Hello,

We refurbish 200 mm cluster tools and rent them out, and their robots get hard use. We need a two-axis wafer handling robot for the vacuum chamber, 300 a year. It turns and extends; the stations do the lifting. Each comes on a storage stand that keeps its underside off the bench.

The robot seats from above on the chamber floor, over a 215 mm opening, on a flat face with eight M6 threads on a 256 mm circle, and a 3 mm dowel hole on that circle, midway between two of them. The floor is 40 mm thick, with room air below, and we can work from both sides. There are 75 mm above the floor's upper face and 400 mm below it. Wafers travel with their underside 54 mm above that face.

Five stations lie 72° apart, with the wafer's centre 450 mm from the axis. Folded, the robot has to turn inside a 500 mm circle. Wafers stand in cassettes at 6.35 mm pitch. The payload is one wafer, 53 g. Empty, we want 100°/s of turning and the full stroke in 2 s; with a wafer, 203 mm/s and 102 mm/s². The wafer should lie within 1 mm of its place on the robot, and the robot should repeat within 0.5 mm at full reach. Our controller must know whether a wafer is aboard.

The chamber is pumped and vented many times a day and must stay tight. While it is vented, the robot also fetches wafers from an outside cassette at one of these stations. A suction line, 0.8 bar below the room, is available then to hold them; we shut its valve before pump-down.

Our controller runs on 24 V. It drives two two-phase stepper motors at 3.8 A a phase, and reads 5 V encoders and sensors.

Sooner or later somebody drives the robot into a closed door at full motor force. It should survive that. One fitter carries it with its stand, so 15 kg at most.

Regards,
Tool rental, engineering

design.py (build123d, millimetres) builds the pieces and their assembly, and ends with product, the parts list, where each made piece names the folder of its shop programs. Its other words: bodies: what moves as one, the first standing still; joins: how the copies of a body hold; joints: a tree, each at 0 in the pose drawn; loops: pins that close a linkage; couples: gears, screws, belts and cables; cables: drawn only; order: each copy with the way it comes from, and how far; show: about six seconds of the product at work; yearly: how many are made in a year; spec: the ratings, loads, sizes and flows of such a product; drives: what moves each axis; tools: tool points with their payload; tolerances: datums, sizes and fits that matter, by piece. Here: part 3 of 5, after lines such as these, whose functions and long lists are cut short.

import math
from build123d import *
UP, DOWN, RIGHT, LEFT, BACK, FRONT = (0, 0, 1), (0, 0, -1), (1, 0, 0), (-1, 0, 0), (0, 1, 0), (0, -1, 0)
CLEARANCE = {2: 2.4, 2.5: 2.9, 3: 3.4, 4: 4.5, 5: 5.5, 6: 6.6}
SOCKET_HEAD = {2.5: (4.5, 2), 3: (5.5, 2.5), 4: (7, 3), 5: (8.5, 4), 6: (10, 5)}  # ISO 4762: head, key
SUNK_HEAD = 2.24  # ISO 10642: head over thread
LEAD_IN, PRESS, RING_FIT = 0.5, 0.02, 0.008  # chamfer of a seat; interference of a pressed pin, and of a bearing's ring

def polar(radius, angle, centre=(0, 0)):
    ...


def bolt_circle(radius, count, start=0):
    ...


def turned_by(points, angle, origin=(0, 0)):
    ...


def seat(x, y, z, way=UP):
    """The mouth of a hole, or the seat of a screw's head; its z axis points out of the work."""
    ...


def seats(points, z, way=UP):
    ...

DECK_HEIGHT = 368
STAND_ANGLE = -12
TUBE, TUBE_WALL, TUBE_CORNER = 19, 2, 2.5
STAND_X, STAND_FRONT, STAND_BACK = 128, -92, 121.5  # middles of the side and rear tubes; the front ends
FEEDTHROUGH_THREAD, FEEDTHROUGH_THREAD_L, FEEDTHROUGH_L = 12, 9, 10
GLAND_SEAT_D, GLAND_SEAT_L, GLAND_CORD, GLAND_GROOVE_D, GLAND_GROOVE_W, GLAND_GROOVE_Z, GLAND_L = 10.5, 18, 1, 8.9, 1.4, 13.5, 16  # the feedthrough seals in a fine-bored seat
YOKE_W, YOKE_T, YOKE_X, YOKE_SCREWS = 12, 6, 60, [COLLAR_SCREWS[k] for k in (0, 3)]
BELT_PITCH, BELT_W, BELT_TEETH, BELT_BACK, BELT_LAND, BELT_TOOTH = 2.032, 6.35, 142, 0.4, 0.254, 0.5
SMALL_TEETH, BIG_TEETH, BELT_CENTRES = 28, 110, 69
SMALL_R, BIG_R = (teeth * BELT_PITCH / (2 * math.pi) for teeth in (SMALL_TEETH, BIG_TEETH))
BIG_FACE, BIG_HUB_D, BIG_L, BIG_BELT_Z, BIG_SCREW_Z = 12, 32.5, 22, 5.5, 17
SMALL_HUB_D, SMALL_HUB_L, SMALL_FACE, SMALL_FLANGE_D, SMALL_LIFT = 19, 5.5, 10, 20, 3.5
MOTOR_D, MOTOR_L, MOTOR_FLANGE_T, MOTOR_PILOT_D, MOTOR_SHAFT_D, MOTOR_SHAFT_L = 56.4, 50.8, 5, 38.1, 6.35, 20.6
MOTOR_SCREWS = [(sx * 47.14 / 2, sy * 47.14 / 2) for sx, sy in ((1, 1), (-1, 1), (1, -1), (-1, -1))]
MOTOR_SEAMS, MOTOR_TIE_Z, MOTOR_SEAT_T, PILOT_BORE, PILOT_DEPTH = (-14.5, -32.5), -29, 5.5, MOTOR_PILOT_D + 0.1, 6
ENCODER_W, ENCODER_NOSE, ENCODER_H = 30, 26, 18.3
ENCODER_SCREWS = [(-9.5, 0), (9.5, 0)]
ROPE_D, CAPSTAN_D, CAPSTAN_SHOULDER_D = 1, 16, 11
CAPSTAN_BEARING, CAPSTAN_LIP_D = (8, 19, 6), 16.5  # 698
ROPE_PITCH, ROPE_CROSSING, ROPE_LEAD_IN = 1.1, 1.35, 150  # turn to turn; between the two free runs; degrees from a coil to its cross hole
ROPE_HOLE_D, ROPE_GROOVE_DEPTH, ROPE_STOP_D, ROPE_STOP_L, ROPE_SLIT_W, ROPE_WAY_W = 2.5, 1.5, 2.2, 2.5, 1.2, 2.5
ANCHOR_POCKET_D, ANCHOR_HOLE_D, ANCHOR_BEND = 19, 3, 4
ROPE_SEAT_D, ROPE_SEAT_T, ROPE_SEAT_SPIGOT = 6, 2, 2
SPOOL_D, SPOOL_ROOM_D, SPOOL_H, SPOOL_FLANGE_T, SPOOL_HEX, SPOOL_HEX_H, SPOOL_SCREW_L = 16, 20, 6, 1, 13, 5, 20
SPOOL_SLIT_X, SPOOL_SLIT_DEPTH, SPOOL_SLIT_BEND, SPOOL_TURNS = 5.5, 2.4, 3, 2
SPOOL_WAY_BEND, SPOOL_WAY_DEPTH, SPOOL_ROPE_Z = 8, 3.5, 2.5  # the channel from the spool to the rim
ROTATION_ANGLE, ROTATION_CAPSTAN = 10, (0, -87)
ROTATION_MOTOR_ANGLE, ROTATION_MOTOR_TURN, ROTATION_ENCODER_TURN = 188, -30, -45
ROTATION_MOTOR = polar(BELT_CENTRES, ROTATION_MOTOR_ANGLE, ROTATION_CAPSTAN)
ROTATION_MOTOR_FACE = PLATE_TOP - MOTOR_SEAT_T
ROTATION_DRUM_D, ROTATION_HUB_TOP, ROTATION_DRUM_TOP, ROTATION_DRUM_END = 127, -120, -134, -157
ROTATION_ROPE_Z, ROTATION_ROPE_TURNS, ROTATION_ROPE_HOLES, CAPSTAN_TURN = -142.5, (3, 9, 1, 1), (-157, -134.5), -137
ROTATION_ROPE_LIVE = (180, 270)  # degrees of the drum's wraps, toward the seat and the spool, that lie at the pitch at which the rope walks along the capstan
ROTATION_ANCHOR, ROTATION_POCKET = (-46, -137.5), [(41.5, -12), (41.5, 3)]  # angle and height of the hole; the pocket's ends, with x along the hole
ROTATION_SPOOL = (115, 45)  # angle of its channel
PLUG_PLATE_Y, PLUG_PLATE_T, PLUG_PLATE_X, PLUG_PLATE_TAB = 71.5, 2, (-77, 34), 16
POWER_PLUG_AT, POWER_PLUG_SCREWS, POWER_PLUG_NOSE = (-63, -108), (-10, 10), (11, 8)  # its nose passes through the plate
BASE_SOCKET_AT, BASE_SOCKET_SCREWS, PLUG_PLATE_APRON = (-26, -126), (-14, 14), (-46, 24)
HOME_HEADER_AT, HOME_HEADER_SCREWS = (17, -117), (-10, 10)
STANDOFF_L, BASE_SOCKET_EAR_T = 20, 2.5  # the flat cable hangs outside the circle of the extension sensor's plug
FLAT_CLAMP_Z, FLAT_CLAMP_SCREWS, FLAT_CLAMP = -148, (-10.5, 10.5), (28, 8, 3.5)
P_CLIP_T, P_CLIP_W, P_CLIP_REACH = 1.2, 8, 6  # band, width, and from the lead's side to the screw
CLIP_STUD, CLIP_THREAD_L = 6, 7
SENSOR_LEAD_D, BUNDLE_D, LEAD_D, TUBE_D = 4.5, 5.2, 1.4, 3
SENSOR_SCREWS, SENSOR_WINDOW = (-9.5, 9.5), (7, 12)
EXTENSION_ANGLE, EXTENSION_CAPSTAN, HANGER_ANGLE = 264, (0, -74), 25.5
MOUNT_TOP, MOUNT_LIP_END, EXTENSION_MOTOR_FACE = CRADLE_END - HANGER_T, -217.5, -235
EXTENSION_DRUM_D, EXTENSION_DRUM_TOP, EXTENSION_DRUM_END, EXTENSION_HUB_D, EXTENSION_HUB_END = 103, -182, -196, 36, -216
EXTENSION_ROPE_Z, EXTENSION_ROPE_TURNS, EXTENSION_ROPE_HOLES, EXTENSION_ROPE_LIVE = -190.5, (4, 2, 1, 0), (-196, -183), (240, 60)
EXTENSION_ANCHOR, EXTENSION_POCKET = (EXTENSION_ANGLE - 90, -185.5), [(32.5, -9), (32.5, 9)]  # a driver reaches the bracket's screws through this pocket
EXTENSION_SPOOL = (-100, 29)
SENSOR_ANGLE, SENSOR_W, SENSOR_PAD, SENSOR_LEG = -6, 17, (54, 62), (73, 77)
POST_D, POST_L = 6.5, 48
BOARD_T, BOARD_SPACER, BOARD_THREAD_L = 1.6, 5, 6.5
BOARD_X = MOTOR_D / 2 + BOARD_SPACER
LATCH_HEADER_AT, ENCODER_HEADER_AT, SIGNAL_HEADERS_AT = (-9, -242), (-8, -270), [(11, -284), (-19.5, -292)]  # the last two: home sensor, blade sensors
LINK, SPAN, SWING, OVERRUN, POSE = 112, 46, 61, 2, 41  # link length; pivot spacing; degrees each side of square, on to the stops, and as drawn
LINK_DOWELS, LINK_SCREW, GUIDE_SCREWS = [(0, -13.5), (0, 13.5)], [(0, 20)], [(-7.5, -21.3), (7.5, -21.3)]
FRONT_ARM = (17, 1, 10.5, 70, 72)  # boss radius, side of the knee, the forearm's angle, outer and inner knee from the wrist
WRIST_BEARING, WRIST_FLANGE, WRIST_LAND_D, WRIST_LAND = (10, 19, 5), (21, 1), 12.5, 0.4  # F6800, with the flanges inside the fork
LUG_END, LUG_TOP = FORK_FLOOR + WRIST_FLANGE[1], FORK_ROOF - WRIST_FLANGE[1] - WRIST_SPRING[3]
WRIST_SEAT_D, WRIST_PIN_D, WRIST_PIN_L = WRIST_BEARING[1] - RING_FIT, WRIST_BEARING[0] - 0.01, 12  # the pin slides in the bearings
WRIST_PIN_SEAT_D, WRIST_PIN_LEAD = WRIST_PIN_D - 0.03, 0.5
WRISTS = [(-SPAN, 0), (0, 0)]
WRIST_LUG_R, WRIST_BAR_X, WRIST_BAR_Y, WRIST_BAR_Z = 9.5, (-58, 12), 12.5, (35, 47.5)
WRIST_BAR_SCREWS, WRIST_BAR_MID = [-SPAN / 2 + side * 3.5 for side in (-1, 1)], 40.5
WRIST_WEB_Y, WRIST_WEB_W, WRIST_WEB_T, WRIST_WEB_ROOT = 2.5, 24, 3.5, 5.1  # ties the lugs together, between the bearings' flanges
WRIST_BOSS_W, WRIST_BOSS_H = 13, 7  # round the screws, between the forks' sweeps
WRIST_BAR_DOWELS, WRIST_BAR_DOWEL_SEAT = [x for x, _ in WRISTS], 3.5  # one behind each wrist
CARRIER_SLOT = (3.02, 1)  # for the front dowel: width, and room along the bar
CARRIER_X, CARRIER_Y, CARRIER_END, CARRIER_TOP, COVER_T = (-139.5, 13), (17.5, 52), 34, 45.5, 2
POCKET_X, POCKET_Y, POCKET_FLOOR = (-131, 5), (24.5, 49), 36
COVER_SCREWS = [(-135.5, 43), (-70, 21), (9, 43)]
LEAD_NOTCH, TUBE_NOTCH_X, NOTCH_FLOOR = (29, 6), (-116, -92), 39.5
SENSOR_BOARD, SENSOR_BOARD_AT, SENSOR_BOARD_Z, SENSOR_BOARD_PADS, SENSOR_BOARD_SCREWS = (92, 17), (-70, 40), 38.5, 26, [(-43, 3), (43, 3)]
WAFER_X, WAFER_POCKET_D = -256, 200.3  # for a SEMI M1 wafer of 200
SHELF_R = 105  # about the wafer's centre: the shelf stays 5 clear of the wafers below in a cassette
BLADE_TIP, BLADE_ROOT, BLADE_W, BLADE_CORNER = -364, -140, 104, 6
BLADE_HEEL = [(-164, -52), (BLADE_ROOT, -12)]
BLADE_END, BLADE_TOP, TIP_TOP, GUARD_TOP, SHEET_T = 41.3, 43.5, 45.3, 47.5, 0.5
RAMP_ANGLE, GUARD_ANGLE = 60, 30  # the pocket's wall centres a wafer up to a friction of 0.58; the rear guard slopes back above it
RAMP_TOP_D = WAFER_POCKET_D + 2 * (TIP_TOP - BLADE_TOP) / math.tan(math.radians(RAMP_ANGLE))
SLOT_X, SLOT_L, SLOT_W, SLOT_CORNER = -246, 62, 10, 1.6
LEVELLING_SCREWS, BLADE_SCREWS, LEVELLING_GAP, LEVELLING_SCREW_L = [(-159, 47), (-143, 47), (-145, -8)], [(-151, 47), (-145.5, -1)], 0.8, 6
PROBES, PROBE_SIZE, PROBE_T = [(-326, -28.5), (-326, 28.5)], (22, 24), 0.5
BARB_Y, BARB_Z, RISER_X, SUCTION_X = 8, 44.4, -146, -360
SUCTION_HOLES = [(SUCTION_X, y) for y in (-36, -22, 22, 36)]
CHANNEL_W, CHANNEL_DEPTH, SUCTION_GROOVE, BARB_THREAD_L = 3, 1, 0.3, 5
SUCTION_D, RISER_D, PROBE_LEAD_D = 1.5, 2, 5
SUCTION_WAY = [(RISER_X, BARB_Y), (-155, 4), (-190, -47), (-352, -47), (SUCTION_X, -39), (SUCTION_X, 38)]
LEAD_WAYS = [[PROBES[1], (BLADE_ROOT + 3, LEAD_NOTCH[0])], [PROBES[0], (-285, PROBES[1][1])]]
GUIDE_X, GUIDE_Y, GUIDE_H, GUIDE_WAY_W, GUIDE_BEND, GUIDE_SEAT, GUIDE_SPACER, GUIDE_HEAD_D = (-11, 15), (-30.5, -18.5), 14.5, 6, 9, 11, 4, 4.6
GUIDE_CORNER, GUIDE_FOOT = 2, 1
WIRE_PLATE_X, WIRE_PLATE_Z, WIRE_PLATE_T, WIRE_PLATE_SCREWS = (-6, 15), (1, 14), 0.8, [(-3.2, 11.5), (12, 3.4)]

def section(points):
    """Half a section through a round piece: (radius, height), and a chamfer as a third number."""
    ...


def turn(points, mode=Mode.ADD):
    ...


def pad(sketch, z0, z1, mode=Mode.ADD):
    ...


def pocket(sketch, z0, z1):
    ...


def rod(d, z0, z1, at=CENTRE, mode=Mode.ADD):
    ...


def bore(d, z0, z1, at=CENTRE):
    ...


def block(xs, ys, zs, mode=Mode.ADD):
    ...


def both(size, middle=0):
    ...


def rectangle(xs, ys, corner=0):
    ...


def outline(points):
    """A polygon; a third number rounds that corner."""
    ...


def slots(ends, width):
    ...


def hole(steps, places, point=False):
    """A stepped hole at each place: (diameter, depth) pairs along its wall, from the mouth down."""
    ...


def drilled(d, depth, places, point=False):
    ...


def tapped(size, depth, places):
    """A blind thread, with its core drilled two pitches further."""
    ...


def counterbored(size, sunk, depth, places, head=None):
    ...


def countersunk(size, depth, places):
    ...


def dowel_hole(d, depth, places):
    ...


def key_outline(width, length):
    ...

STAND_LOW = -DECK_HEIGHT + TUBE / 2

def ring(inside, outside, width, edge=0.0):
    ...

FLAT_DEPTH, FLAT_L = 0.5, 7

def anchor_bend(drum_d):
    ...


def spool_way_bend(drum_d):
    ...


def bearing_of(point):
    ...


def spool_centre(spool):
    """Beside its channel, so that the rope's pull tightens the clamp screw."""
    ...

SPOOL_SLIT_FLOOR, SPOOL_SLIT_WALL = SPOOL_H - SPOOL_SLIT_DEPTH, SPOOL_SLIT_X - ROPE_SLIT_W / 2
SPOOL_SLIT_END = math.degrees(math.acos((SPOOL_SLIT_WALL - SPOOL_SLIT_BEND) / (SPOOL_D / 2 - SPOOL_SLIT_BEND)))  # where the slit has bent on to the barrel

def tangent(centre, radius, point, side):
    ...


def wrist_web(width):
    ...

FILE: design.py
def make_wrist_bracket():
    r = WRIST_LUG_R
    with BuildPart() as bracket:
        with BuildSketch() as plan:
            add(rectangle(WRIST_BAR_X, (WRIST_BAR_Y, CARRIER_Y[0])))
            add(outline([(-SPAN - r, CARRIER_Y[0]), (-SPAN - r, 0), (-SPAN, WRIST_WEB_Y), (0, WRIST_WEB_Y), (r, 0), (r, CARRIER_Y[0])]))
            with Locations(*WRISTS):
                Circle(r)
            fillet([v for v in plan.vertices() if v.Y == WRIST_BAR_Y and WRIST_BAR_X[0] < v.X < WRIST_BAR_X[1]], 2.1)
            fillet(plan.vertices().sort_by_distance((-SPAN / 2, WRIST_WEB_Y, 0))[:2], WRIST_WEB_ROOT)
        pad(plan.sketch, LUG_END + WRIST_LAND, LUG_TOP)
        pad(wrist_web(WRIST_WEB_W), LUG_END, LUG_END + WRIST_WEB_T)
        pad(wrist_web(WRIST_BOSS_W), *both(WRIST_BOSS_H, WRIST_BAR_MID))
        block(WRIST_BAR_X, (WRIST_BAR_Y, CARRIER_Y[0]), WRIST_BAR_Z)
        rod(WRIST_LAND_D, LUG_END, LUG_TOP, WRISTS)
        bore(WRIST_PIN_SEAT_D, LUG_END, LUG_TOP, WRISTS)
        drilled(CLEARANCE[3], CARRIER_Y[0] - WRIST_WEB_Y, [seat(x, WRIST_WEB_Y, WRIST_BAR_MID, FRONT) for x in WRIST_BAR_SCREWS])
        dowel_hole(3 - PRESS, WRIST_BAR_DOWEL_SEAT, [seat(x, CARRIER_Y[0], WRIST_BAR_MID, BACK) for x in WRIST_BAR_DOWELS])
    return bracket.part


def make_wrist_pin():
    with BuildPart() as pin:
        turn([(0, 0), (WRIST_PIN_D / 2, 0, WRIST_PIN_LEAD), (WRIST_PIN_D / 2, WRIST_PIN_L, WRIST_PIN_LEAD), (0, WRIST_PIN_L)])
    return pin.part


SHELF_TOP = BLADE_END - SHEET_T - LEVELLING_GAP
SENSOR_BOARD_POSTS = turned_by(SENSOR_BOARD_SCREWS, 0, SENSOR_BOARD_AT)


def carrier_slot():
    return Plane.XZ.offset(-CARRIER_Y[0]) * slots([[(x, WRIST_BAR_MID) for x in both(CARRIER_SLOT[1], WRIST_BAR_DOWELS[0])]], CARRIER_SLOT[0])


def make_carrier():
    heel, wall = BLADE_HEEL[1][1], POCKET_Y[0] - CARRIER_Y[0]
    with BuildPart() as carrier:
        block(CARRIER_X, CARRIER_Y, (CARRIER_END, CARRIER_TOP))
        with BuildSketch(Plane.XY.offset(CARRIER_END)) as shelf:
            add(outline([(WAFER_X, heel), (CARRIER_X[0], heel, 2), (CARRIER_X[0], CARRIER_Y[0] - 6), (CARRIER_X[0] + 6, CARRIER_Y[0]), (CARRIER_X[0] + 6, CARRIER_Y[1]), (WAFER_X, CARRIER_Y[1])]))
            with Locations((WAFER_X, 0)):
                Circle(SHELF_R, mode=Mode.SUBTRACT)
            fillet([v for v in shelf.vertices() if v.X < WAFER_X + SHELF_R - 0.1], 2)
        extrude(amount=SHELF_TOP - CARRIER_END)
        pocket(rectangle(POCKET_X, POCKET_Y, 3.2), POCKET_FLOOR, CARRIER_TOP)
        block((CARRIER_X[0], POCKET_X[0] + 5), both(LEAD_NOTCH[1], LEAD_NOTCH[0]), (SHELF_TOP, CARRIER_TOP), Mode.SUBTRACT)
        block((POCKET_X[1] - 5, CARRIER_X[1]), both(LEAD_NOTCH[1], LEAD_NOTCH[0]), (NOTCH_FLOOR, CARRIER_TOP), Mode.SUBTRACT)
        block(TUBE_NOTCH_X, (CARRIER_Y[0], POCKET_Y[0]), (SHELF_TOP, CARRIER_TOP), Mode.SUBTRACT)
        rod(5, POCKET_FLOOR, SENSOR_BOARD_Z, SENSOR_BOARD_POSTS)
        bore(2, CARRIER_END, SENSOR_BOARD_Z, SENSOR_BOARD_POSTS)
        bore(3, CARRIER_END, SHELF_TOP, BLADE_SCREWS)
        tapped(2, 5, seats(COVER_SCREWS, CARRIER_TOP))
        drilled(3, wall, [seat(x, CARRIER_Y[0], WRIST_BAR_MID, FRONT) for x in (*WRIST_BAR_SCREWS, WRIST_BAR_DOWELS[1])])
        extrude(carrier_slot(), wall, dir=BACK, mode=Mode.SUBTRACT)
    return carrier.part


def make_carrier_cover():
    with BuildPart() as cover:
        pad(rectangle(CARRIER_X, CARRIER_Y, 1), 0, COVER_T)
        countersunk(2, COVER_T, seats(COVER_SCREWS, COVER_T))
    return cover.part


def make_sensor_board():
    with BuildPart() as board:
        pad(rectangle(both(SENSOR_BOARD[0]), both(SENSOR_BOARD[1])), 0, BOARD_T)
        bore(2.2, 0, BOARD_T, SENSOR_BOARD_SCREWS)
    return board.part


def blade_plan():
    half, c = BLADE_W / 2, BLADE_CORNER
    with BuildSketch() as plan:
        add(outline([(BLADE_TIP, c - half), (BLADE_TIP + c, -half), *BLADE_HEEL, (BLADE_ROOT, half), (BLADE_TIP + c, half), (BLADE_TIP, half - c)]))
        add(rectangle(both(SLOT_L, SLOT_X), both(SLOT_W), SLOT_CORNER), mode=Mode.SUBTRACT)
        with Locations(polar(LINK, -90 - SWING - OVERRUN, WRISTS[0])):  # clears the front elbow when the arm folds to its stop
            Circle(FRONT_ARM[0] + 1.5, mode=Mode.SUBTRACT)
    return plan.sketch


def make_blade():
    rise = GUARD_TOP - TIP_TOP
    with BuildPart() as blade:
        pad(blade_plan(), BLADE_END, GUARD_TOP)
        block((BLADE_TIP, WAFER_X), both(BLADE_W), (TIP_TOP, GUARD_TOP), Mode.SUBTRACT)
        hole([(RAMP_TOP_D + 2 * rise / math.tan(math.radians(GUARD_ANGLE)), 0), (RAMP_TOP_D, rise), (WAFER_POCKET_D, GUARD_TOP - BLADE_TOP)], [seat(WAFER_X, 0, GUARD_TOP)])
        for x, y in PROBES:
            pocket(rectangle(both(PROBE_SIZE[0] + 0.2, x), both(PROBE_SIZE[1] + 0.2, y), 1.6), BLADE_TOP - PROBE_T, BLADE_TOP)
        for way in (SUCTION_WAY, *LEAD_WAYS):
            pocket(slots(zip(way, way[1:]), CHANNEL_W), BLADE_END, BLADE_END + CHANNEL_DEPTH)
        bore(PROBE_LEAD_D, BLADE_END, BLADE_TOP, PROBES)
        pocket(slots([SUCTION_HOLES[:2], SUCTION_HOLES[2:]], CHANNEL_W), TIP_TOP - SUCTION_GROOVE, TIP_TOP)
        bore(SUCTION_D, BLADE_END, TIP_TOP, SUCTION_HOLES)
        drilled(RISER_D, BARB_Z - BLADE_END, [seat(RISER_X, BARB_Y, BLADE_END, DOWN)], True)
        tapped(3, BARB_THREAD_L, [seat(BLADE_ROOT, BARB_Y, BARB_Z, RIGHT)])
        bore(3, BLADE_END, GUARD_TOP, LEVELLING_SCREWS)
        countersunk(3, GUARD_TOP - BLADE_END, seats(BLADE_SCREWS, GUARD_TOP))
    return blade.part


def make_blade_sheet():  # closes the channels
    with BuildPart() as sheet:
        pad(blade_plan(), 0, SHEET_T)
        bore(CLEARANCE[3], 0, SHEET_T, BLADE_SCREWS + LEVELLING_SCREWS)
    return sheet.part


def wire_block(way, foot):
    """A block over (way 1) or under (-1) the link, whose channel turns the leads from upright to level."""
    inner, outer = both(GUIDE_WAY_W, GUIDE_BEND)
    with BuildPart() as guide:
        block(GUIDE_X, GUIDE_Y, (-way * foot, way * GUIDE_H))
        channel = outline([(GUIDE_BEND - outer, -2 * way), (GUIDE_BEND - outer, way * outer, outer), (GUIDE_X[1] + 1, way * outer), (GUIDE_X[1] + 1, way * inner),
                           (GUIDE_BEND - inner, way * inner, inner), (GUIDE_BEND - inner, -2 * way)])
        extrude(Plane.XZ.offset(-GUIDE_Y[0]) * channel, GUIDE_WAY_W, dir=BACK, mode=Mode.SUBTRACT)
        tapped(2, 4, [seat(x, GUIDE_Y[0], way * z, FRONT) for x, z in WIRE_PLATE_SCREWS])
    return guide.part


def make_upper_wire_block():
    with BuildPart() as guide:
        add(wire_block(1, 0))
        fillet(guide.edges().filter_by(Axis.Y).group_by(Axis.X)[0].sort_by(Axis.Z)[-1], GUIDE_CORNER)
        counterbored(2.5, GUIDE_H - GUIDE_SEAT, GUIDE_H, seats(GUIDE_SCREWS, GUIDE_H), GUIDE_HEAD_D)
    return guide.part


def make_lower_wire_block():
    with BuildPart() as guide:
        add(wire_block(-1, GUIDE_FOOT))
        tapped(2.5, 6.5, seats(GUIDE_SCREWS, GUIDE_FOOT))
    return guide.part


def make_wire_plate():
    with BuildPart() as plate:
        pad(rectangle(WIRE_PLATE_X, WIRE_PLATE_Z, 0.5), 0, WIRE_PLATE_T)
        bore(CLEARANCE[2], 0, WIRE_PLATE_T, WIRE_PLATE_SCREWS)
    return plate.part


# Standard parts


def shank(size, length):
    return [(size / 2, -length, 0.12 * size), (0, -length)]


def key_socket(across, top, depth):
    with BuildSketch() as hexagon:
        RegularPolygon(across / 2, 6, major_radius=False)
    pocket(hexagon.sketch, top - depth, top)


def make_socket_screw(size, length):
    head, key = SOCKET_HEAD[size]
    with BuildPart() as screw:
        turn([(0, size), (head / 2, size, 0.1 * size), (head / 2, 0), (size / 2, 0), *shank(size, length)])
        key_socket(key, size, 0.55 * size)
    return screw.part


def make_sunk_screw(size, length):
    with BuildPart() as screw:
        turn([(0, 0), (SUNK_HEAD * size / 2, 0), (size / 2, (1 - SUNK_HEAD) * size / 2), *shank(size, length)])
        key_socket({2: 1.3, 2.5: 1.5, 3: 2, 4: 2.5}[size], 0, 0.44 * size)
    return screw.part


def make_pan_screw(size, length):
    head, height = {2: (4, 1.6), 2.5: (5, 2.1), 3: (5.6, 2.4)}[size]
    with BuildPart() as screw:
        turn([(0, height), (head / 2, height), (head / 2, 0), (size / 2, 0), *shank(size, length)])
        fillet(screw.edges().group_by(Axis.Z)[-1], 0.55 * height)
        with Locations((0, 0, height)), PolarLocations(0, 2, angular_range=180):
            Box(0.9 * size, 0.2 * size, height, mode=Mode.SUBTRACT)
    return screw.part


def make_button_screw(length):
    with BuildPart() as screw:
        turn([(0, 1.65), (1.3, 1.65), (2.2, 1.1), (2.85, 0.3), (2.85, 0), (1.5, 0), *shank(3, length)])
        key_socket(2, 1.65, 1)
    return screw.part


def make_hex_screw(length):
    with BuildPart() as screw:
        with BuildSketch():
            RegularPolygon(4, 6, major_radius=False)
        extrude(amount=3.5)
        turn([(0, 3.5), (4.7, 3.5, 0.7), (4.7, 0, 0.7), (0, 0)], Mode.INTERSECT)
        turn([(0, 0), (2.5, 0), *shank(5, length)])
    return screw.part


def make_nut(size):
    across, height = {3: (5.5, 2.4), 6: (10, 5.2)}[size]
    with BuildPart() as nut:
        with BuildSketch():
            RegularPolygon(across / 2, 6, major_radius=False)
        extrude(amount=height)
        turn([(size / 2, 0), (0.6 * across, 0, 0.1 * across), (0.6 * across, height, 0.1 * across), (size / 2, height)], Mode.INTERSECT)
    return nut.part


def make_ring_nut(size, outside, height, slot_w, slot_depth):
    with BuildPart() as nut:
        add(ring(size, outside, height, 0.3))
        with PolarLocations(outside / 2, 4):
            Box(2 * slot_depth, slot_w, 3 * height, mode=Mode.SUBTRACT)
    return nut.part


def make_standoff():
    with BuildPart() as standoff:
        with BuildSketch():
            RegularPolygon(2.75, 6, major_radius=False)
            Circle(1.5, mode=Mode.SUBTRACT)
        extrude(amount=STANDOFF_L)
    return standoff.part


def make_clip_standoff():
    with BuildPart() as standoff:
        with BuildSketch():
            RegularPolygon(2.75, 6, major_radius=False)
        extrude(amount=STANDOFF_L)
        turn([(0, 0), (1.5, 0), *shank(3, CLIP_STUD)])
        bore(3, STANDOFF_L - CLIP_THREAD_L, STANDOFF_L)
    return standoff.part


def make_dowel(d, length):
    with BuildPart() as pin:
        turn([(0, 0), (d / 2, 0, d / 10), (d / 2, length, d / 10), (0, length)])
    return pin.part


def make_key(width, length):
    with BuildPart() as key:
        pad(key_outline(width, length), 0, width)
    return key.part


def make_o_ring(inside, cord):
    with BuildPart() as seal:
        Torus((inside + cord) / 2, cord / 2)
    return seal.part


def make_wave_washer(inside, outside, sheet, height):
    """Three waves, at its fitted height."""
    wave = (height - sheet) / 2
    rims = [Edge.make_spline([(*polar(d / 2, angle), wave + wave * math.cos(math.radians(3 * angle))) for angle in range(0, 360, 10)], periodic=True) for d in (inside, outside)]
    with BuildPart() as washer:
        extrude(Face.make_surface_from_curves(*rims), sheet, dir=UP)
    return washer.part


def race_d(bearing):
    return bearing[0] + 0.32 * (bearing[1] - bearing[0])


def raceway(bearing, r):
    """The groove in which the balls hold the inner ring, from the top down."""
    depth, middle = 0.06 * (bearing[1] - bearing[0]), bearing[2] / 2
    return [(r, middle + 2 * depth), (r - depth, middle + depth), (r - depth, middle - depth), (r, middle - 2 * depth)]


def make_inner_ring(bearing):
    inside, outside, w, edge = bearing[0] / 2, race_d(bearing) / 2, bearing[2], min(0.3, bearing[0] / 50)
    with BuildPart() as inner:
        turn([(inside, 0, edge), (inside, w, edge), (outside, w, edge), *raceway(bearing, outside), (outside, 0, edge)])
    return inner.part


def make_outer_ring(bearing, flange=None):
    """With balls and shields; a flange lies at z = 0."""
    _, d, w = bearing
    gap, land = race_d(bearing) / 2 + 0.04, d / 2 - 0.16 * (d - bearing[0])
    rim = [(flange[0] / 2, 0), (flange[0] / 2, flange[1]), (d / 2, flange[1])] if flange else [(d / 2, 0, 0.3)]
    with BuildPart() as outer:
        turn([(gap, 0.3), (land, 0.3), (land, 0), *rim, (d / 2, w, min(0.3, d / 60)), (land, w), (land, w - 0.3), (gap, w - 0.3), *raceway(bearing, gap)])
    return outer.part


# Motors, encoders, belts and ropes

ENCODER_HOLES = ENCODER_SCREWS + turned_by(ENCODER_SCREWS, ROTATION_ENCODER_TURN)
ENCODER_SEAT, ENCODER_HUB_Z, ENCODER_SLOT_Z = -6, (-12, -4), -14
RIBBON_PITCH, RIBBON_WAYS, RIBBON_T, RIBBON_RIB, RIBBON_GRIP = 1.27, 10, 1, 0.1, 2
RIBBON_SLOT = (RIBBON_PITCH * RIBBON_WAYS + 0.04, RIBBON_T + 0.04)


def make_motor():
    r, inside = MOTOR_D / 2, MOTOR_SHAFT_D / 2 + 0.04
    seams = [corner for z in MOTOR_SEAMS for corner in ((r, z + 0.5), (r - 0.5, z), (r, z - 0.5))]
    with BuildPart() as motor:
        turn([(inside, -MOTOR_FLANGE_T), (r, -MOTOR_FLANGE_T), *seams, (r, -MOTOR_L, 1), (inside, -MOTOR_L)])
        pad(rectangle(both(MOTOR_D), both(MOTOR_D), 4.5), -MOTOR_FLANGE_T, 0)
        rod(MOTOR_PILOT_D, 0, 1.6)
        rod(5, -MOTOR_L - 1.8, -MOTOR_L, bolt_circle(23.5, 2, 160))
        bore(2 * inside, -MOTOR_L, 1.6)
        bore(12, 0.6, 1.6)
        bore(5.1, -MOTOR_FLANGE_T, 0, MOTOR_SCREWS)
        bore(2.5, -MOTOR_L, 6 - MOTOR_L, ENCODER_HOLES)
    return motor.part


def make_motor_shaft():
    r, end = MOTOR_SHAFT_D / 2, ENCODER_HUB_Z[0] - MOTOR_L - 1
    with BuildPart() as shaft:
        turn([(0, MOTOR_SHAFT_L), (r, MOTOR_SHAFT_L, 0.4), (r, end, 0.4), (0, end)])
        block((r - FLAT_DEPTH, r), both(2 * r), (SMALL_LIFT, MOTOR_SHAFT_L - 3), Mode.SUBTRACT)
    return shaft.part


def make_encoder():
    with BuildPart() as encoder:
        rod(ENCODER_W, -ENCODER_H, 0)
        pad(outline([(-ENCODER_W / 2, 0), (-ENCODER_W / 2, -ENCODER_NOSE, 1.5), (ENCODER_W / 2, -ENCODER_NOSE, 1.5), (ENCODER_W / 2, 0)]), -ENCODER_H, 0)
        bore(10.2, ENCODER_HUB_Z[0] - 2, 0)
        block(both(RIBBON_SLOT[0]), (-ENCODER_NOSE, RIBBON_GRIP - ENCODER_NOSE), both(RIBBON_SLOT[1], ENCODER_SLOT_Z), Mode.SUBTRACT)
        hole([(5, 0), (5, ENCODER_H + ENCODER_SEAT), (2.7, ENCODER_H + ENCODER_SEAT), (2.7, ENCODER_H)], seats(ENCODER_SCREWS, -ENCODER_H, DOWN))
    return encoder.part


def make_encoder_hub():  # pushes on, and carries the code wheel
    return ring(MOTOR_SHAFT_D - PRESS, 10, ENCODER_HUB_Z[1] - ENCODER_HUB_Z[0])


def toothed(teeth):
    outside = teeth * BELT_PITCH / (2 * math.pi) - BELT_LAND
    corners = [(outside, -0.68), (outside - 0.64, -0.42), (outside - 0.64, 0.42), (outside, 0.68)]
    return outline([polar(r, 360 * k / teeth + math.degrees(along / outside)) for k in range(teeth) for r, along in corners])


def set_screw_places(radius, z):
    return [seat(*polar(radius, angle), z, (*polar(1, angle), 0)) for angle in (0, -90)]


def make_motor_pulley():
    top = SMALL_HUB_L + SMALL_FACE
    with BuildPart() as pulley:
        rod(SMALL_HUB_D, 0, SMALL_HUB_L)
        pad(toothed(SMALL_TEETH), SMALL_HUB_L, top)
        turn([(0, top), (SMALL_FLANGE_D / 2, top), (SMALL_FLANGE_D / 2, top + 0.6), (6.5, top + 0.6), (6.5, top + 1), (0, top + 1)])
        bore(MOTOR_SHAFT_D, 0, top + 1)
        drilled(3, SMALL_HUB_D / 2, set_screw_places(SMALL_HUB_D / 2, SMALL_HUB_L / 2))
    return pulley.part

def make_capstan_pulley():
    with BuildPart() as pulley:
        pad(toothed(BIG_TEETH), 0, BIG_FACE)
        turn([(0, BIG_FACE), (BIG_HUB_D / 2, BIG_FACE), (BIG_HUB_D / 2, BIG_L, 0.5), (0, BIG_L)])
        bore(CAPSTAN_BEARING[0] + PRESS, 0, BIG_L)
        drilled(4, BIG_HUB_D / 2, set_screw_places(BIG_HUB_D / 2, BIG_SCREW_Z))
    return pulley.part


def make_set_screw(size, length):
    with BuildPart() as screw:
        turn([(0, 0), (size / 2, 0), *shank(size, length)])
        key_socket(size / 2, 0, 0.65 * size)
    return screw.part


def belt_teeth(count, point):
    """The toothed side of a belt; point(s, h) lies s along its pitch line and h outside it."""
    tooth = [(-0.57, 0), (-0.38, BELT_TOOTH), (0.38, BELT_TOOTH), (0.57, 0)]
    return outline([point(k * BELT_PITCH + along, -BELT_LAND - depth) for k in range(count) for along, depth in tooth])


BELT_SPREAD = math.degrees(math.acos((SMALL_R - BIG_R) / BELT_CENTRES))  # where the runs leave the pulleys


def belt_point(s, h):
    """Anticlockwise round the big pulley, which lies on +x, and then round the small one."""
    run, wrap = BELT_CENTRES * math.sin(math.radians(BELT_SPREAD)), BIG_R * math.radians(2 * BELT_SPREAD)
    s = (s + wrap / 2) % (BELT_TEETH * BELT_PITCH)
    if s < wrap + run:
        angle = math.degrees(min(s, wrap) / BIG_R) - BELT_SPREAD
        return polar(max(s - wrap, 0), angle + 90, polar(BIG_R + h, angle, (BELT_CENTRES, 0)))
    s, wrap = s - wrap - run, SMALL_R * math.radians(360 - 2 * BELT_SPREAD)
    angle = math.degrees(min(s, wrap) / SMALL_R) + BELT_SPREAD
    return polar(max(s - wrap, 0), angle + 90, polar(SMALL_R + h, angle))


def make_timing_belt():
    small, big = ([polar(r + BELT_BACK, angle, (x, 0)) for angle in (BELT_SPREAD, far, -BELT_SPREAD)] for r, x, far in ((SMALL_R, 0, 180), (BIG_R, BELT_CENTRES, 0)))
    with BuildPart() as belt:
        with BuildSketch():
            with BuildLine():
                ThreePointArc(*small)
                ThreePointArc(*big)
                Line(small[0], big[0])
                Line(small[2], big[2])
            make_face()
            add(belt_teeth(BELT_TEETH, belt_point), mode=Mode.SUBTRACT)
        extrude(amount=BELT_W / 2, both=True)
    return belt.part


def make_keeper_belt():
    """A belt of the pulley's own length, which serves as its flange."""
    with BuildPart() as belt:
        rod(2 * (BIG_R + BELT_BACK), 0, BELT_W)
        pocket(belt_teeth(BIG_TEETH, lambda s, h: polar(BIG_R + h, math.degrees(s / BIG_R))), 0, BELT_W)
    return belt.part


SPOOL_TURN = -90 - SPOOL_SLIT_END  # from its channel: the rope leaves it after whole turns


def rope_way(drum_d, drum_end, anchor, pocket_ends, spool, facing_angle, capstan_at, capstan_turn, cross_holes, arrival, turns, live):
    """From a swaged stop in the spool round the drum, up the capstan, through it and up again, and round the drum to the stop behind the seat.

    turns: whole turns in the upper coil, in the lower coil, and on the drum toward the seat and the spool. Both free runs leave the capstan between its coils,
    and walk along it as it turns. live: the degrees of each wrap that lie at that walk, so that a run always winds on beside the standing turns; the rest lies still.
    Gives three stretches: in the spool's room, running, and in the seat's hole.
    The last turn reaches its hole anticlockwise
    """
    big, small, wound_r = (drum_d + ROPE_D) / 2, (CAPSTAN_D + ROPE_D) / 2, (SPOOL_D + ROPE_D) / 2
    spread, dive = math.degrees(math.acos((big + small) / -capstan_at[1])), math.degrees(ROPE_D / small)
    spool, hole_angle, high, low = (spool[0] - facing_angle, spool[1]), anchor[0] - facing_angle, anchor[1], drum_end + SPOOL_ROPE_Z
    way, mouth_way = Rot(0, 0, spool[0]) * Pos(0, 0, low), Rot(0, 0, hole_angle) * Pos(0, 0, high)
    notch = Location((*spool_centre(spool), drum_end + SPOOL_SLIT_FLOOR + ROPE_STOP_D / 2), (0, 0, spool[0] + SPOOL_TURN))

    def coil(radius, centre, start, degrees, z0, z1):
        """Turn by turn; anticlockwise if degrees is positive."""
        count, rise = math.ceil(abs(degrees) / 360), z1 - z0
        one = Edge.make_helix(abs(rise * 360 / degrees), abs(rise) / count, radius, lefthand=degrees * rise < 0)
        return [Pos(*centre, z0 + rise * k / count) * Rot(0, 0, start + degrees * k / count) * Rot(180 * (rise < 0), 0, 0) * one for k in range(count)]

    def straight(frame, *ends):
        return [frame * Edge.make_line(*ends)]

    def in_capstan(*ends):
        return [Edge.make_line(*[(*polar(r, capstan_turn, capstan_at), z) for r, z in ends])]

    (under, over), departure, held = cross_holes, arrival - ROPE_CROSSING, pocket_ends[0][0] + ANCHOR_POCKET_D / 2 - ROPE_SEAT_T
    mouth, groove = capstan_turn + 180, CAPSTAN_D / 2 - ROPE_GROOVE_DEPTH + 0.6 * ROPE_D
    first, last = spool[0] + bearing_of(spool_way_bend(drum_d)), hole_angle + bearing_of(anchor_bend(drum_d))
    upper, lower = (90 - spread - mouth) % 360 + 360 * turns[0] - ROPE_LEAD_IN, (mouth - 90 - spread) % 360 + 360 * turns[1] - ROPE_LEAD_IN
    top, bottom = arrival + ROPE_PITCH * upper / 360, departure - ROPE_PITCH * lower / 360
    walk, blend = ROPE_PITCH * big / small / 360, 10  # a degree of the drum; degrees from one pitch into the other
    to_seat, to_spool = (last - spread + 90) % 360 + 360 * turns[2] - live[0] - blend, (270 - spread - first) % 360 + 360 * turns[3] - live[1] - blend
    runs = [straight(notch, (SPOOL_SLIT_X, -ROPE_STOP_L / 2), (SPOOL_SLIT_X, polar(SPOOL_D / 2 - SPOOL_SLIT_BEND, SPOOL_SLIT_END)[1])),
            coil(wound_r, spool_centre(spool), spool[0] - 90, 360 * SPOOL_TURNS - dive, notch.position.Z, low),
            straight(way, (spool[1] + ROPE_D, 0), (spool_way_bend(drum_d)[0], 0)),
            coil(big, (0, 0), first, to_spool, low, arrival - walk * (live[1] + blend)), coil(big, (0, 0), 270 - spread - live[1], live[1], arrival - walk * live[1], arrival),
            coil(small, capstan_at, 90 - spread, -upper, arrival, top), coil(small, capstan_at, mouth + ROPE_LEAD_IN - 2 * dive, 3 * dive - ROPE_LEAD_IN, top + 0.25, over - 0.2),
            in_capstan((ROPE_D - small, over), (groove - ROPE_D, over)), in_capstan((groove, over - ROPE_D), (groove, under + ROPE_D)), in_capstan((groove - ROPE_D, under), (ROPE_D - small, under)),
            coil(small, capstan_at, mouth - dive, 3 * dive - ROPE_LEAD_IN, under + 0.2, bottom - 0.25), coil(small, capstan_at, mouth - ROPE_LEAD_IN, -lower, bottom, departure),
            coil(big, (0, 0), spread - 90, live[0], departure, departure + walk * live[0]), coil(big, (0, 0), last - to_seat, to_seat, departure + walk * (live[0] + blend / 2), high),
            straight(mouth_way, (anchor_bend(drum_d)[0], -0.85), (anchor_bend(drum_d)[0] - ROPE_D, -0.85)), straight(mouth_way, (held + ROPE_SEAT_T + ROPE_SEAT_SPIGOT, 0), (held - ROPE_STOP_L / 2, 0))]
    path, bends = list(runs[0]), []
    for run in runs[1:]:
        start, leaving, end, arriving = path[-1] @ 1, path[-1] % 1, run[0] @ 0, run[0] % 0
        handle = (end - start).length / (3 * math.cos(math.radians(leaving.get_angle(arriving) / 4)) ** 2)
        bends.append(len(path))
        path += [Edge.make_bezier(start, start + leaving * handle, end - arriving * handle, end), *run]
    onto_rim, off_rim = bends[2], bends[-1]
    return [*path[:onto_rim], path[onto_rim].trim(0, 0.5)], [path[onto_rim].trim(0.5, 1), *path[onto_rim + 1:off_rim]], path[off_rim:]


def rope(path, stop=None):
    """A stretch of rope; stop: 0 or 1, the end that has a swaged stop."""
    way = Wire(path)
    with BuildPart() as wound:
        with BuildSketch(Plane(origin=path[0] @ 0, z_dir=path[0] % 0)):
            Circle(ROPE_D / 2)
        sweep(path=way, is_frenet=True)
        if stop is not None:
            with Locations(Plane(origin=path[-stop] @ stop, z_dir=path[-stop] % stop)):
                Cylinder(ROPE_STOP_D / 2, ROPE_STOP_L)
    return wound.part


# Each rope is one length. Its two ends are drawn as parts of their own, since they turn with the drum
ROTATION_ROPE = (ROTATION_DRUM_D, ROTATION_DRUM_END, ROTATION_ANCHOR, ROTATION_POCKET, ROTATION_SPOOL, ROTATION_ANGLE,
                 ROTATION_CAPSTAN, CAPSTAN_TURN, ROTATION_ROPE_HOLES, ROTATION_ROPE_Z, ROTATION_ROPE_TURNS, ROTATION_ROPE_LIVE)
EXTENSION_ROPE = (EXTENSION_DRUM_D, EXTENSION_DRUM_END, EXTENSION_ANCHOR, EXTENSION_POCKET, EXTENSION_SPOOL, EXTENSION_ANGLE,
                  EXTENSION_CAPSTAN, 0, EXTENSION_ROPE_HOLES, EXTENSION_ROPE_Z, EXTENSION_ROPE_TURNS, EXTENSION_ROPE_LIVE)


def make_rotation_rope():
    return rope(rope_way(*ROTATION_ROPE)[1])


def make_rotation_rope_tail():
    return rope(rope_way(*ROTATION_ROPE)[0], stop=0)


def make_rotation_rope_head():
    return rope(rope_way(*ROTATION_ROPE)[2], stop=1)


def make_extension_rope():
    return rope(rope_way(*EXTENSION_ROPE)[1])


def make_extension_rope_tail():
    return rope(rope_way(*EXTENSION_ROPE)[0], stop=0)


def make_extension_rope_head():
    return rope(rope_way(*EXTENSION_ROPE)[2], stop=1)


# Sensors, plugs and fittings

SENSOR_BASE, SENSOR_TOWER, SENSOR_SLOT, SENSOR_PINS = 3, 11, 3.2, (8, 3, 10)
SENSOR_PLUG_Z = (-19, -4.5)
LATCH_HEADER, BOX_HEADER, SOCKET_NOSE = (10, 34, 12.5), (9, 20.3, 9), (6.2, 17.4, 6.5)
SOCKET_L, HOOD_L, SIGNAL_HEADER, SIGNAL_PLUG_L = 12, 14, (6, 12.5, 7), 12
SLEEVE_X, SLEEVE_T, SLEEVE_Z, FOLD_Z, TIE_W, LOWER_TIE_Z = (-13, 1), 4, (-39, 4), (-50, 17), 3.6, -20
RIBBON_SLOT_Z, RELIEF_BAR_H = 2, 2.5
HOOD_W, HOOD_SCREWS = 14, (-12.5, 12.5)
HOOD_SEATS = [seat(-HOOD_W / 2, y, HOOD_L / 2, LEFT) for y in HOOD_SCREWS]
MOTOR_PLUG, PANEL_PLUG = (19, 13, 20), (28, 12, 18)


def make_home_sensor():
    with BuildPart() as sensor:
        pad(slots([[(x, 0) for x in SENSOR_SCREWS]], 6.4), 0, SENSOR_BASE)
        block(both(12.4), both(6.4), (SENSOR_BASE, SENSOR_TOWER))
        block(both(SENSOR_SLOT), both(6.4), (SENSOR_BASE, SENSOR_TOWER), Mode.SUBTRACT)
        block(both(SENSOR_PINS[0]), both(SENSOR_PINS[1]), (-SENSOR_PINS[2], 0))
        bore(3.2, 0, SENSOR_BASE, [(x, 0) for x in SENSOR_SCREWS])
    return sensor.part


def make_sensor_plug():
    with BuildPart() as plug:
        block(both(10.5), both(8), SENSOR_PLUG_Z)
        block(both(SENSOR_PINS[0]), both(SENSOR_PINS[1]), (-SENSOR_PINS[2], 0), Mode.SUBTRACT)
        with Locations((0, 0, SENSOR_PLUG_Z[0])), GridLocations(2.54, 8, 3, 2):
            Box(1.2, 1.4, 14, mode=Mode.SUBTRACT)
    return plug.part


def header(size, mouth):
    with BuildPart() as shroud:
        block(both(size[0]), both(size[1]), (0, size[2]))
        block(both(mouth[0]), both(mouth[1]), (size[2] - mouth[2], size[2]), Mode.SUBTRACT)
        block((0, size[0]), both(4), (size[2] - mouth[2], size[2]), Mode.SUBTRACT)
    return shroud.part


def socket_nose(mouth):
    """From z = 0 into its header, with the rib that keys it."""
    block(both(mouth[0] + PRESS), both(mouth[1] + PRESS), (-mouth[2], 0))
    block((0, mouth[0] / 2 + 1), both(3.6), (-mouth[2], 0))


def make_latch_header():
    with BuildPart() as shroud:
        add(header(LATCH_HEADER, SOCKET_NOSE))
        with Locations(*[(0, y, LATCH_HEADER[2] / 2) for y in both(LATCH_HEADER[1] - 9)]):
            Cylinder(1, LATCH_HEADER[0] + 0.6, rotation=(0, 90, 0))
    return shroud.part


def make_box_header():
    return header(BOX_HEADER, SOCKET_NOSE)


def make_ribbon_socket():
    with BuildPart() as socket:
        socket_nose(SOCKET_NOSE)
        top = SOCKET_L - SOCKET_NOSE[2]
        block(both(SOCKET_NOSE[0]), both(SOCKET_NOSE[1]), (0, top))
        pad(rectangle(both(SOCKET_NOSE[0] + 1), both(SOCKET_NOSE[1] + 1), 0.5), top - RELIEF_BAR_H, top)
        for y in both(SOCKET_NOSE[1]):  # the strain relief's legs
            block(both(3), both(1, y), (0, top))
        width, thickness = RIBBON_SLOT
        block((SOCKET_NOSE[0] / 2 - RIBBON_GRIP, SOCKET_NOSE[0]), both(width), both(thickness, RIBBON_SLOT_Z), Mode.SUBTRACT)
        block(both(thickness), both(width), (top - RIBBON_GRIP, SOCKET_L), Mode.SUBTRACT)
    return socket.part


def make_hooded_socket():
    with BuildPart() as socket:
        socket_nose(SOCKET_NOSE)
        pad(rectangle(both(HOOD_W), both(LATCH_HEADER[1]), 1), 0, HOOD_L)
        pad(rectangle((-8, 6), both(LATCH_HEADER[1] + 1, -3), 3), HOOD_L, HOOD_L + 7)
        drilled(2.5, HOOD_W, HOOD_SEATS)
    return socket.part


def eared_header(size, mouth, screws):
    with BuildPart() as socket:
        add(header(size, mouth))
        pad(slots([[(0, y) for y in screws]], 7), 0, BASE_SOCKET_EAR_T)
        bore(3.2, 0, BASE_SOCKET_EAR_T, [(0, y) for y in screws])
    return socket.part


HOME_HEADER, HOME_NOSE, HEADER_ENTRY_Z = (7, 10, 11), (3.6, 7.7, 5), 2.5


def make_panel_socket():
    """The flat cable is crimped into its foot."""
    with BuildPart() as socket:
        add(eared_header(BOX_HEADER, SOCKET_NOSE, BASE_SOCKET_SCREWS))
        block((-BOX_HEADER[0], RIBBON_GRIP), both(RIBBON_SLOT[0]), both(RIBBON_PITCH + 0.04, BASE_SOCKET_EAR_T / 2), Mode.SUBTRACT)
    return socket.part


def make_home_header():
    with BuildPart() as socket:
        add(eared_header(HOME_HEADER, HOME_NOSE, HOME_HEADER_SCREWS))
        drilled(3.2, HOME_HEADER[0] / 2, [seat(-HOME_HEADER[0] / 2, 0, HEADER_ENTRY_Z, LEFT)])  # for the sensor's lead
    return socket.part


SIGNAL_NOSE = (3.6, 10.2, 5)


def make_signal_header():
    return header(SIGNAL_HEADER, SIGNAL_NOSE)


def crimp_plug(body, nose):
    with BuildPart() as plug:
        socket_nose(nose)
        block(both(body[0]), both(body[1]), (0, body[2] - nose[2]))
        block(both(2), both(nose[1] - 1.2), (-nose[2], body[2]), Mode.SUBTRACT)  # for the crimp contacts
    return plug.part


def make_signal_plug():
    return crimp_plug((*SIGNAL_HEADER[:2], SIGNAL_PLUG_L), SIGNAL_NOSE)


WIRE_HEADER, WIRE_PLUG, WIRE_NOSE, WIRE_HEADER_BACK = (4.8, 9.9, 7.6), (4.5, 9.8, 6.9), (3.4, 8.5, 5), 1.35  # side entry, pitch 2; its back lies behind its pins
LEAD_SLEEVE = (5.4, 6.2, 6)  # shrunk on the leads, and squeezed in a channel by its plate or cover


def make_wire_header():
    return header(WIRE_HEADER, WIRE_NOSE)


def make_wire_plug():
    return crimp_plug(WIRE_PLUG, WIRE_NOSE)


def power_plug(size):
    """Ribs key it, and a latch lies on top."""
    length, width, height = size
    with BuildPart() as plug:
        pad(rectangle(both(length), both(width), 1), *both(height))
        for z in both(height / 2):
            block(both(length - 3, 1.5), (-width / 2 - 1.2, 0), both(1.6, z))
        extrude(Plane.XZ * outline([(-length / 4, height / 2), (-length / 4 - 2, height / 2 + 3.5), (2, height / 2 + 2.5), (length / 4, height / 2 + 4), (length / 4 + 2, height / 2)]), 2.5, both=True)
    return plug.part


def make_motor_plug():
    length, width, height = MOTOR_PLUG
    with BuildPart() as plug:
        add(power_plug(MOTOR_PLUG))
        with Locations(Plane.YZ.offset(length / 2)), GridLocations(width / 2, height / 2, 2, 2):
            Cylinder(2.2, 4, mode=Mode.SUBTRACT)
    return plug.part


def make_panel_plug():
    """The tool's harness plugs on to its keyed nose from behind the plate."""
    (across, length), back = POWER_PLUG_NOSE, PANEL_PLUG[1] / 2
    with BuildPart() as plug:
        add(power_plug(PANEL_PLUG))
        extrude(Plane.XZ.offset(-back) * rectangle(both(across), both(across), 1), length, dir=BACK)
        block(both(1.2), (back + PLUG_PLATE_T, back + length), both(2, across / 2), Mode.SUBTRACT)
        drilled(3.6, length, [seat(x, back + length, z, BACK) for x in both(5) for z in both(5)])
        drilled(3, 7, [seat(x, back, 0, BACK) for x in POWER_PLUG_SCREWS])
    return plug.part


def make_feedthrough():
    """A potted plug whose nose seals in the inner shaft."""
    nose, groove, (low, high), reach = GLAND_SEAT_D / 2 - 0.05, GLAND_GROOVE_D / 2, both(GLAND_GROOVE_W, GLAND_GROOVE_Z), FEEDTHROUGH_THREAD_L - 1.5
    with BuildPart() as plug:
        turn([(0, GLAND_L), (nose, GLAND_L, 0.5), (nose, high), (groove, high), (groove, low), (nose, low), (nose, reach), (FEEDTHROUGH_THREAD / 2, reach, 0.6), (FEEDTHROUGH_THREAD / 2, 0),
              (7, 0), (7, -FEEDTHROUGH_L, 0.5), (0, -FEEDTHROUGH_L)])
        for y in both(14):
            block(both(14), both(2, y), (-FEEDTHROUGH_L, -4), Mode.SUBTRACT)
    return plug.part


def barb(start):
    return [(1.1, start), (1.1, start + 2), (1.2, start + 2), (0.9, start + 5), (0.6, start + 5)]


BARB_HEX, ELBOW_OUT, ELBOW_DROP, ELBOW_THREAD_L = 2.5, P_CLIP_T + TUBE_D / 2, 13, 5


def make_hose_barb():
    with BuildPart() as fitting:
        with BuildSketch():
            RegularPolygon(2.25, 6, major_radius=False)
        extrude(amount=BARB_HEX)
        turn([(0.6, -4), (1.5, -4, 0.3), (1.5, 0), *barb(BARB_HEX)])
        bore(1.2, 0, BARB_HEX)
    return fitting.part


def make_hose_elbow():
    """One barb passes its plate along -z, with a nut; the other hangs along -y."""
    with BuildPart() as fitting:
        turn([(0, ELBOW_OUT + 2.5), (3, ELBOW_OUT + 2.5, 0.5), (3, 0), (1.5, 0), (1.5, -ELBOW_THREAD_L), *[(r, -z) for r, z in barb(ELBOW_THREAD_L)], (0.6, ELBOW_OUT), (0, ELBOW_OUT)])
        drop = revolve(section([(0.6, 0), (2.3, 0), (2.3, ELBOW_DROP, 0.4), *barb(ELBOW_DROP)]), Axis.Z, mode=Mode.PRIVATE)
        add(seat(0, 0, ELBOW_OUT, FRONT) * drop)
        drilled(1.2, ELBOW_DROP + 0.6, [seat(0, -ELBOW_DROP, ELBOW_OUT, FRONT)])
        bore(1.2, -ELBOW_THREAD_L, ELBOW_OUT + 0.3)
    return fitting.part


def p_clip_lead(d):
    """Where the lead lies in a clip, from its screw; it runs along y."""
    return d / 2 + P_CLIP_REACH, 0, d / 2 + P_CLIP_T


def make_p_clip(d):
    x, _, z = p_clip_lead(d)
    with BuildPart() as clip:
        pad(outline([(x, -P_CLIP_W / 2), (x, P_CLIP_W / 2), *[(-P_CLIP_W / 2, y, 3) for y in both(P_CLIP_W)[::-1]]]), 0, 2 * P_CLIP_T)
        with Locations(seat(x, 0, z, BACK)):
            Cylinder(z, P_CLIP_W)
            Cylinder(d / 2, P_CLIP_W, mode=Mode.SUBTRACT)
        bore(CLEARANCE[3], 0, 2 * P_CLIP_T)
    return clip.part


def make_flat_clamp():
    length, width, height = FLAT_CLAMP
    with BuildPart() as clamp:
        pad(rectangle(both(length), both(width), 3), 0, height)
        block(both(RIBBON_SLOT[0]), both(width), (0, RIBBON_PITCH), Mode.SUBTRACT)
        bore(CLEARANCE[3], 0, height, [(x, 0) for x in FLAT_CLAMP_SCREWS])
    return clamp.part


def make_wafer_probe():
    with BuildPart() as probe:
        pad(rectangle(*map(both, PROBE_SIZE), 1.6), 0, PROBE_T)
    return probe.part


def stations(points, across, twists):
    """Place, direction and sideways direction along a lead. points: a place, and its direction or None."""
    across, found = Vector(across), []
    for k, ((here, ahead), twist) in enumerate(zip(points, twists)):
        ahead = (ahead or (points[k + 1][0] - here).normalized() + (here - points[k - 1][0]).normalized()).normalized()
        across = (across - ahead * across.dot(ahead)).normalized()
        found.append((here, ahead, across.rotate(Axis((0, 0, 0), ahead), twist)))
    return found


def ribbon_stations(way, across, directions):
    """way: x, y, height and twist; directions: of the points that are held."""
    return stations([(Vector(p[:3]), Vector(directions[k]) if k in directions else None) for k, p in enumerate(way)], across, [p[3] for p in way])


def grey_ribbon(found):
    """Ribbed: a crest over each core, on both sides."""
    way = [here for here, _, _ in found]
    lengths = [sum((b - a).length for a, b in zip(way[:k], way[1:])) for k in range(len(way))]
    ribs = [(RIBBON_PITCH * (RIBBON_WAYS - k) / 2, RIBBON_T / 2 - RIBBON_RIB * (1 - k % 2)) for k in range(2 * RIBBON_WAYS + 1)]
    corners = [[here + side * u + ahead.cross(side) * v for here, ahead, side in found] for u, v in ribs + [(-u, -v) for u, v in ribs]]
    rails = [Edge.make_spline(line, [ahead for _, ahead, _ in found], parameters=lengths, scale=False) for line in corners]
    ends = [Face(Wire.make_polygon([line[k] for line in corners])) for k in (0, -1)]
    return Solid(Shell([*ends, *[Face.make_surface_from_curves(rails[k - 1], rails[k]) for k in range(len(rails))]]))


RIBBON_FACE, RIBBON_X = -MOTOR_D / 2 - SLEEVE_T / 2, sum(SLEEVE_X) / 2
NOSE_ANGLE = ROTATION_ANGLE + ROTATION_MOTOR_TURN + ROTATION_ENCODER_TURN - 90
RIBBON_END, RIBBON_END_WAY = (-111, -177, -189), (-0.5, -0.6, -0.6)
RIBBON_LOOPS = [  # from the encoder, up under the cable tie and out in loose loops
    *[(*polar(ENCODER_NOSE + out, NOSE_ANGLE, turned_by([ROTATION_MOTOR], ROTATION_ANGLE)[0]), ROTATION_MOTOR_FACE - MOTOR_L + ENCODER_SLOT_Z, 0) for out in (-RIBBON_GRIP, 2)],
    (-87, -123, -153, -20), (-88, -122, -144, -15), (-81, -119, -133, -10), (-78.2, -117.1, -122.5, -10), (-86, -116, -115, 0), (-96, -115, -121, 10), (-102, -118, -138, -10), (-101, -125, -155, -25),
    (-91, -131, -172, -15), (-84, -138, -183, -20), (-88, -150, -195, -15), (-101, -160, -203, 5), (-116, -164, -192, 15), (-125, -155, -182, -10), (-120, -142, -177, -10), (-107, -132, -187, -25),
    (-93, -122, -196, -25), (-78, -124, -198, -25), (-81, -139, -195, -20), (-94, -139, -185, -35), (-109, -139, -180, -15), (-112, -151, -175, 35), (-99, -164, -158, 40), (-81, -165, -147, 30),
    (-71, -156, -142, 10), (-77, -147, -157, 10), (-86, -151, -165, -5), (-97, -161, -174, -10),
    *[(*(Vector(RIBBON_END) - Vector(RIBBON_END_WAY) * back), -10) for back in (10, 4, 0)]]
RIBBON_STATIONS = ribbon_stations(RIBBON_LOOPS, (*polar(1, NOSE_ANGLE + 90), 0), {**{k: (*polar(1, NOSE_ANGLE), 0) for k in (0, 1)}, 5: UP, **{len(RIBBON_LOOPS) - k: RIBBON_END_WAY for k in (1, 2)}})
RIBBON_END_SIDE = RIBBON_STATIONS[-1][2]


def make_rotation_ribbon():
    return grey_ribbon(RIBBON_STATIONS)


def make_extension_ribbon():
    """From the encoder's slot up the motor's side, where its spare length is doubled, and down again under the board."""
    outer, inner = both(2 * RIBBON_T + 0.4, RIBBON_FACE)
    socket = (BOARD_X + BOARD_T + BOX_HEADER[2] + RIBBON_SLOT_Z, ENCODER_HEADER_AT[0], ENCODER_HEADER_AT[1] - SOCKET_NOSE[0] / 2 + RIBBON_GRIP - EXTENSION_MOTOR_FACE)
    tail = [(RIBBON_X, outer + 0.6, FOLD_Z[0], 0), (-5, -33, -56, 10), (1, -35, -65, 35), (10, -32, -76, 55), (22, -23, -84, 55), (37, -13, -85, 45), (49, -9, -74, 35), (49, -8, -56, 30), (*socket[:2], -43, 28), (*socket, 28)]
    slot_z, rising = ENCODER_SLOT_Z - MOTOR_L, inner - 0.7
    start = [(0, RIBBON_GRIP - ENCODER_NOSE, slot_z, 0), (0, -ENCODER_NOSE - 1, slot_z, 0), (0, rising, slot_z + 2.7, 0), (RIBBON_X, rising, FOLD_Z[0], 0)]
    with BuildPart() as band:
        side_view = outline([(outer, FOLD_Z[0]), (outer, FOLD_Z[1], 1), (inner, FOLD_Z[1], 1), (inner, FOLD_Z[0])])
        extrude(Plane.YZ.offset(RIBBON_X) * side_view, RIBBON_PITCH * RIBBON_WAYS / 2, both=True)
        with Locations((RIBBON_X, outer, (SLEEVE_Z[1] + FOLD_Z[1]) / 2)), GridLocations(RIBBON_PITCH, 1, RIBBON_WAYS - 1, 1):
            Box(0.4, 2 * RIBBON_RIB, FOLD_Z[1] - SLEEVE_Z[1], mode=Mode.SUBTRACT)
        add(grey_ribbon(ribbon_stations(start, RIGHT, {0: FRONT, 1: FRONT, 2: UP, 3: UP})))
        add(grey_ribbon(ribbon_stations(tail, RIGHT, {0: DOWN, len(tail) - 2: UP, len(tail) - 1: UP})))
    return band.part


def make_ribbon_sleeve():
    with BuildPart() as sleeve:
        pad(rectangle(SLEEVE_X, both(SLEEVE_T, RIBBON_FACE), 1.2), *SLEEVE_Z)
        pocket(rectangle(both(RIBBON_PITCH * RIBBON_WAYS, RIBBON_X), both(2 * RIBBON_T + 0.4, RIBBON_FACE)), *SLEEVE_Z)
    return sleeve.part


def cable_tie(corners, lock_angle):
    """Round a motor, and over the corners of what it ties to it."""
    r = MOTOR_D / 2
    with BuildPart() as tie:
        with BuildSketch(mode=Mode.PRIVATE) as inside:
            Circle(r)
            Polygon(tangent((0, 0), r, corners[0], -1), *corners, tangent((0, 0), r, corners[-1], 1), (0, 0), align=None)
        pad(offset(inside.sketch, 1, mode=Mode.PRIVATE), *both(TIE_W))
        with Locations(Location((*polar(r + 2, lock_angle), 0), (0, 0, lock_angle))):
            Box(4, 6, 6)
        pocket(inside.sketch, *both(8))
    return tie.part


def make_upper_tie():
    return cable_tie([(MOTOR_D / 2 + 1.7, y) for y in both(RIBBON_PITCH * RIBBON_WAYS + 0.4)], -75)


def make_lower_tie():
    post, face = MOTOR_SCREWS[3], -MOTOR_D / 2 - SLEEVE_T
    return cable_tie([*[polar(POST_D / 2 + 0.15, angle, post) for angle in (180, 210, 240, 270)], (SLEEVE_X[0], face), (SLEEVE_X[1], face)], -55)


def make_lead_clip():
    """Its barb snaps into the plate along -z; the tool's harness is tied to its eye."""
    with BuildPart() as clip:
        turn([(0, 0), (1.65, 0), (1.65, -PLUG_PLATE_T), (2.1, -PLUG_PLATE_T), (1, -4.5), (0, -4.5)])
        block(both(0.9), both(5), (-4.5, -0.5), Mode.SUBTRACT)
        pad(rectangle(both(6), both(6), 1), 0, 5.5)
        drilled(3.2, 6, [seat(3, 0, 2.7, RIGHT)])
    return clip.part


# Places


def spun(angle, origin=(0, 0), z=0):
    return Location((*origin, z), (0, 0, angle))


def level(z):
    return Pos(0, 0, z)


def flipped(z):
    return Location((0, 0, z), (180, 0, 0))


def facing(origin, x_dir, z_dir):
    return Plane(origin=origin, x_dir=x_dir, z_dir=z_dir).location


def within(frame, places):
    return [frame * place for place in places]


DECK = level(DECK_HEIGHT)
BASE = DECK * spun(STAND_ANGLE)
YOKE = BASE * facing((YOKE_X, STAND_BACK + TUBE / 2, STAND_LOW), RIGHT, BACK)
BRACKET, CRADLE, SENSOR = (DECK * spun(angle) for angle in (ROTATION_ANGLE, EXTENSION_ANGLE, SENSOR_ANGLE))
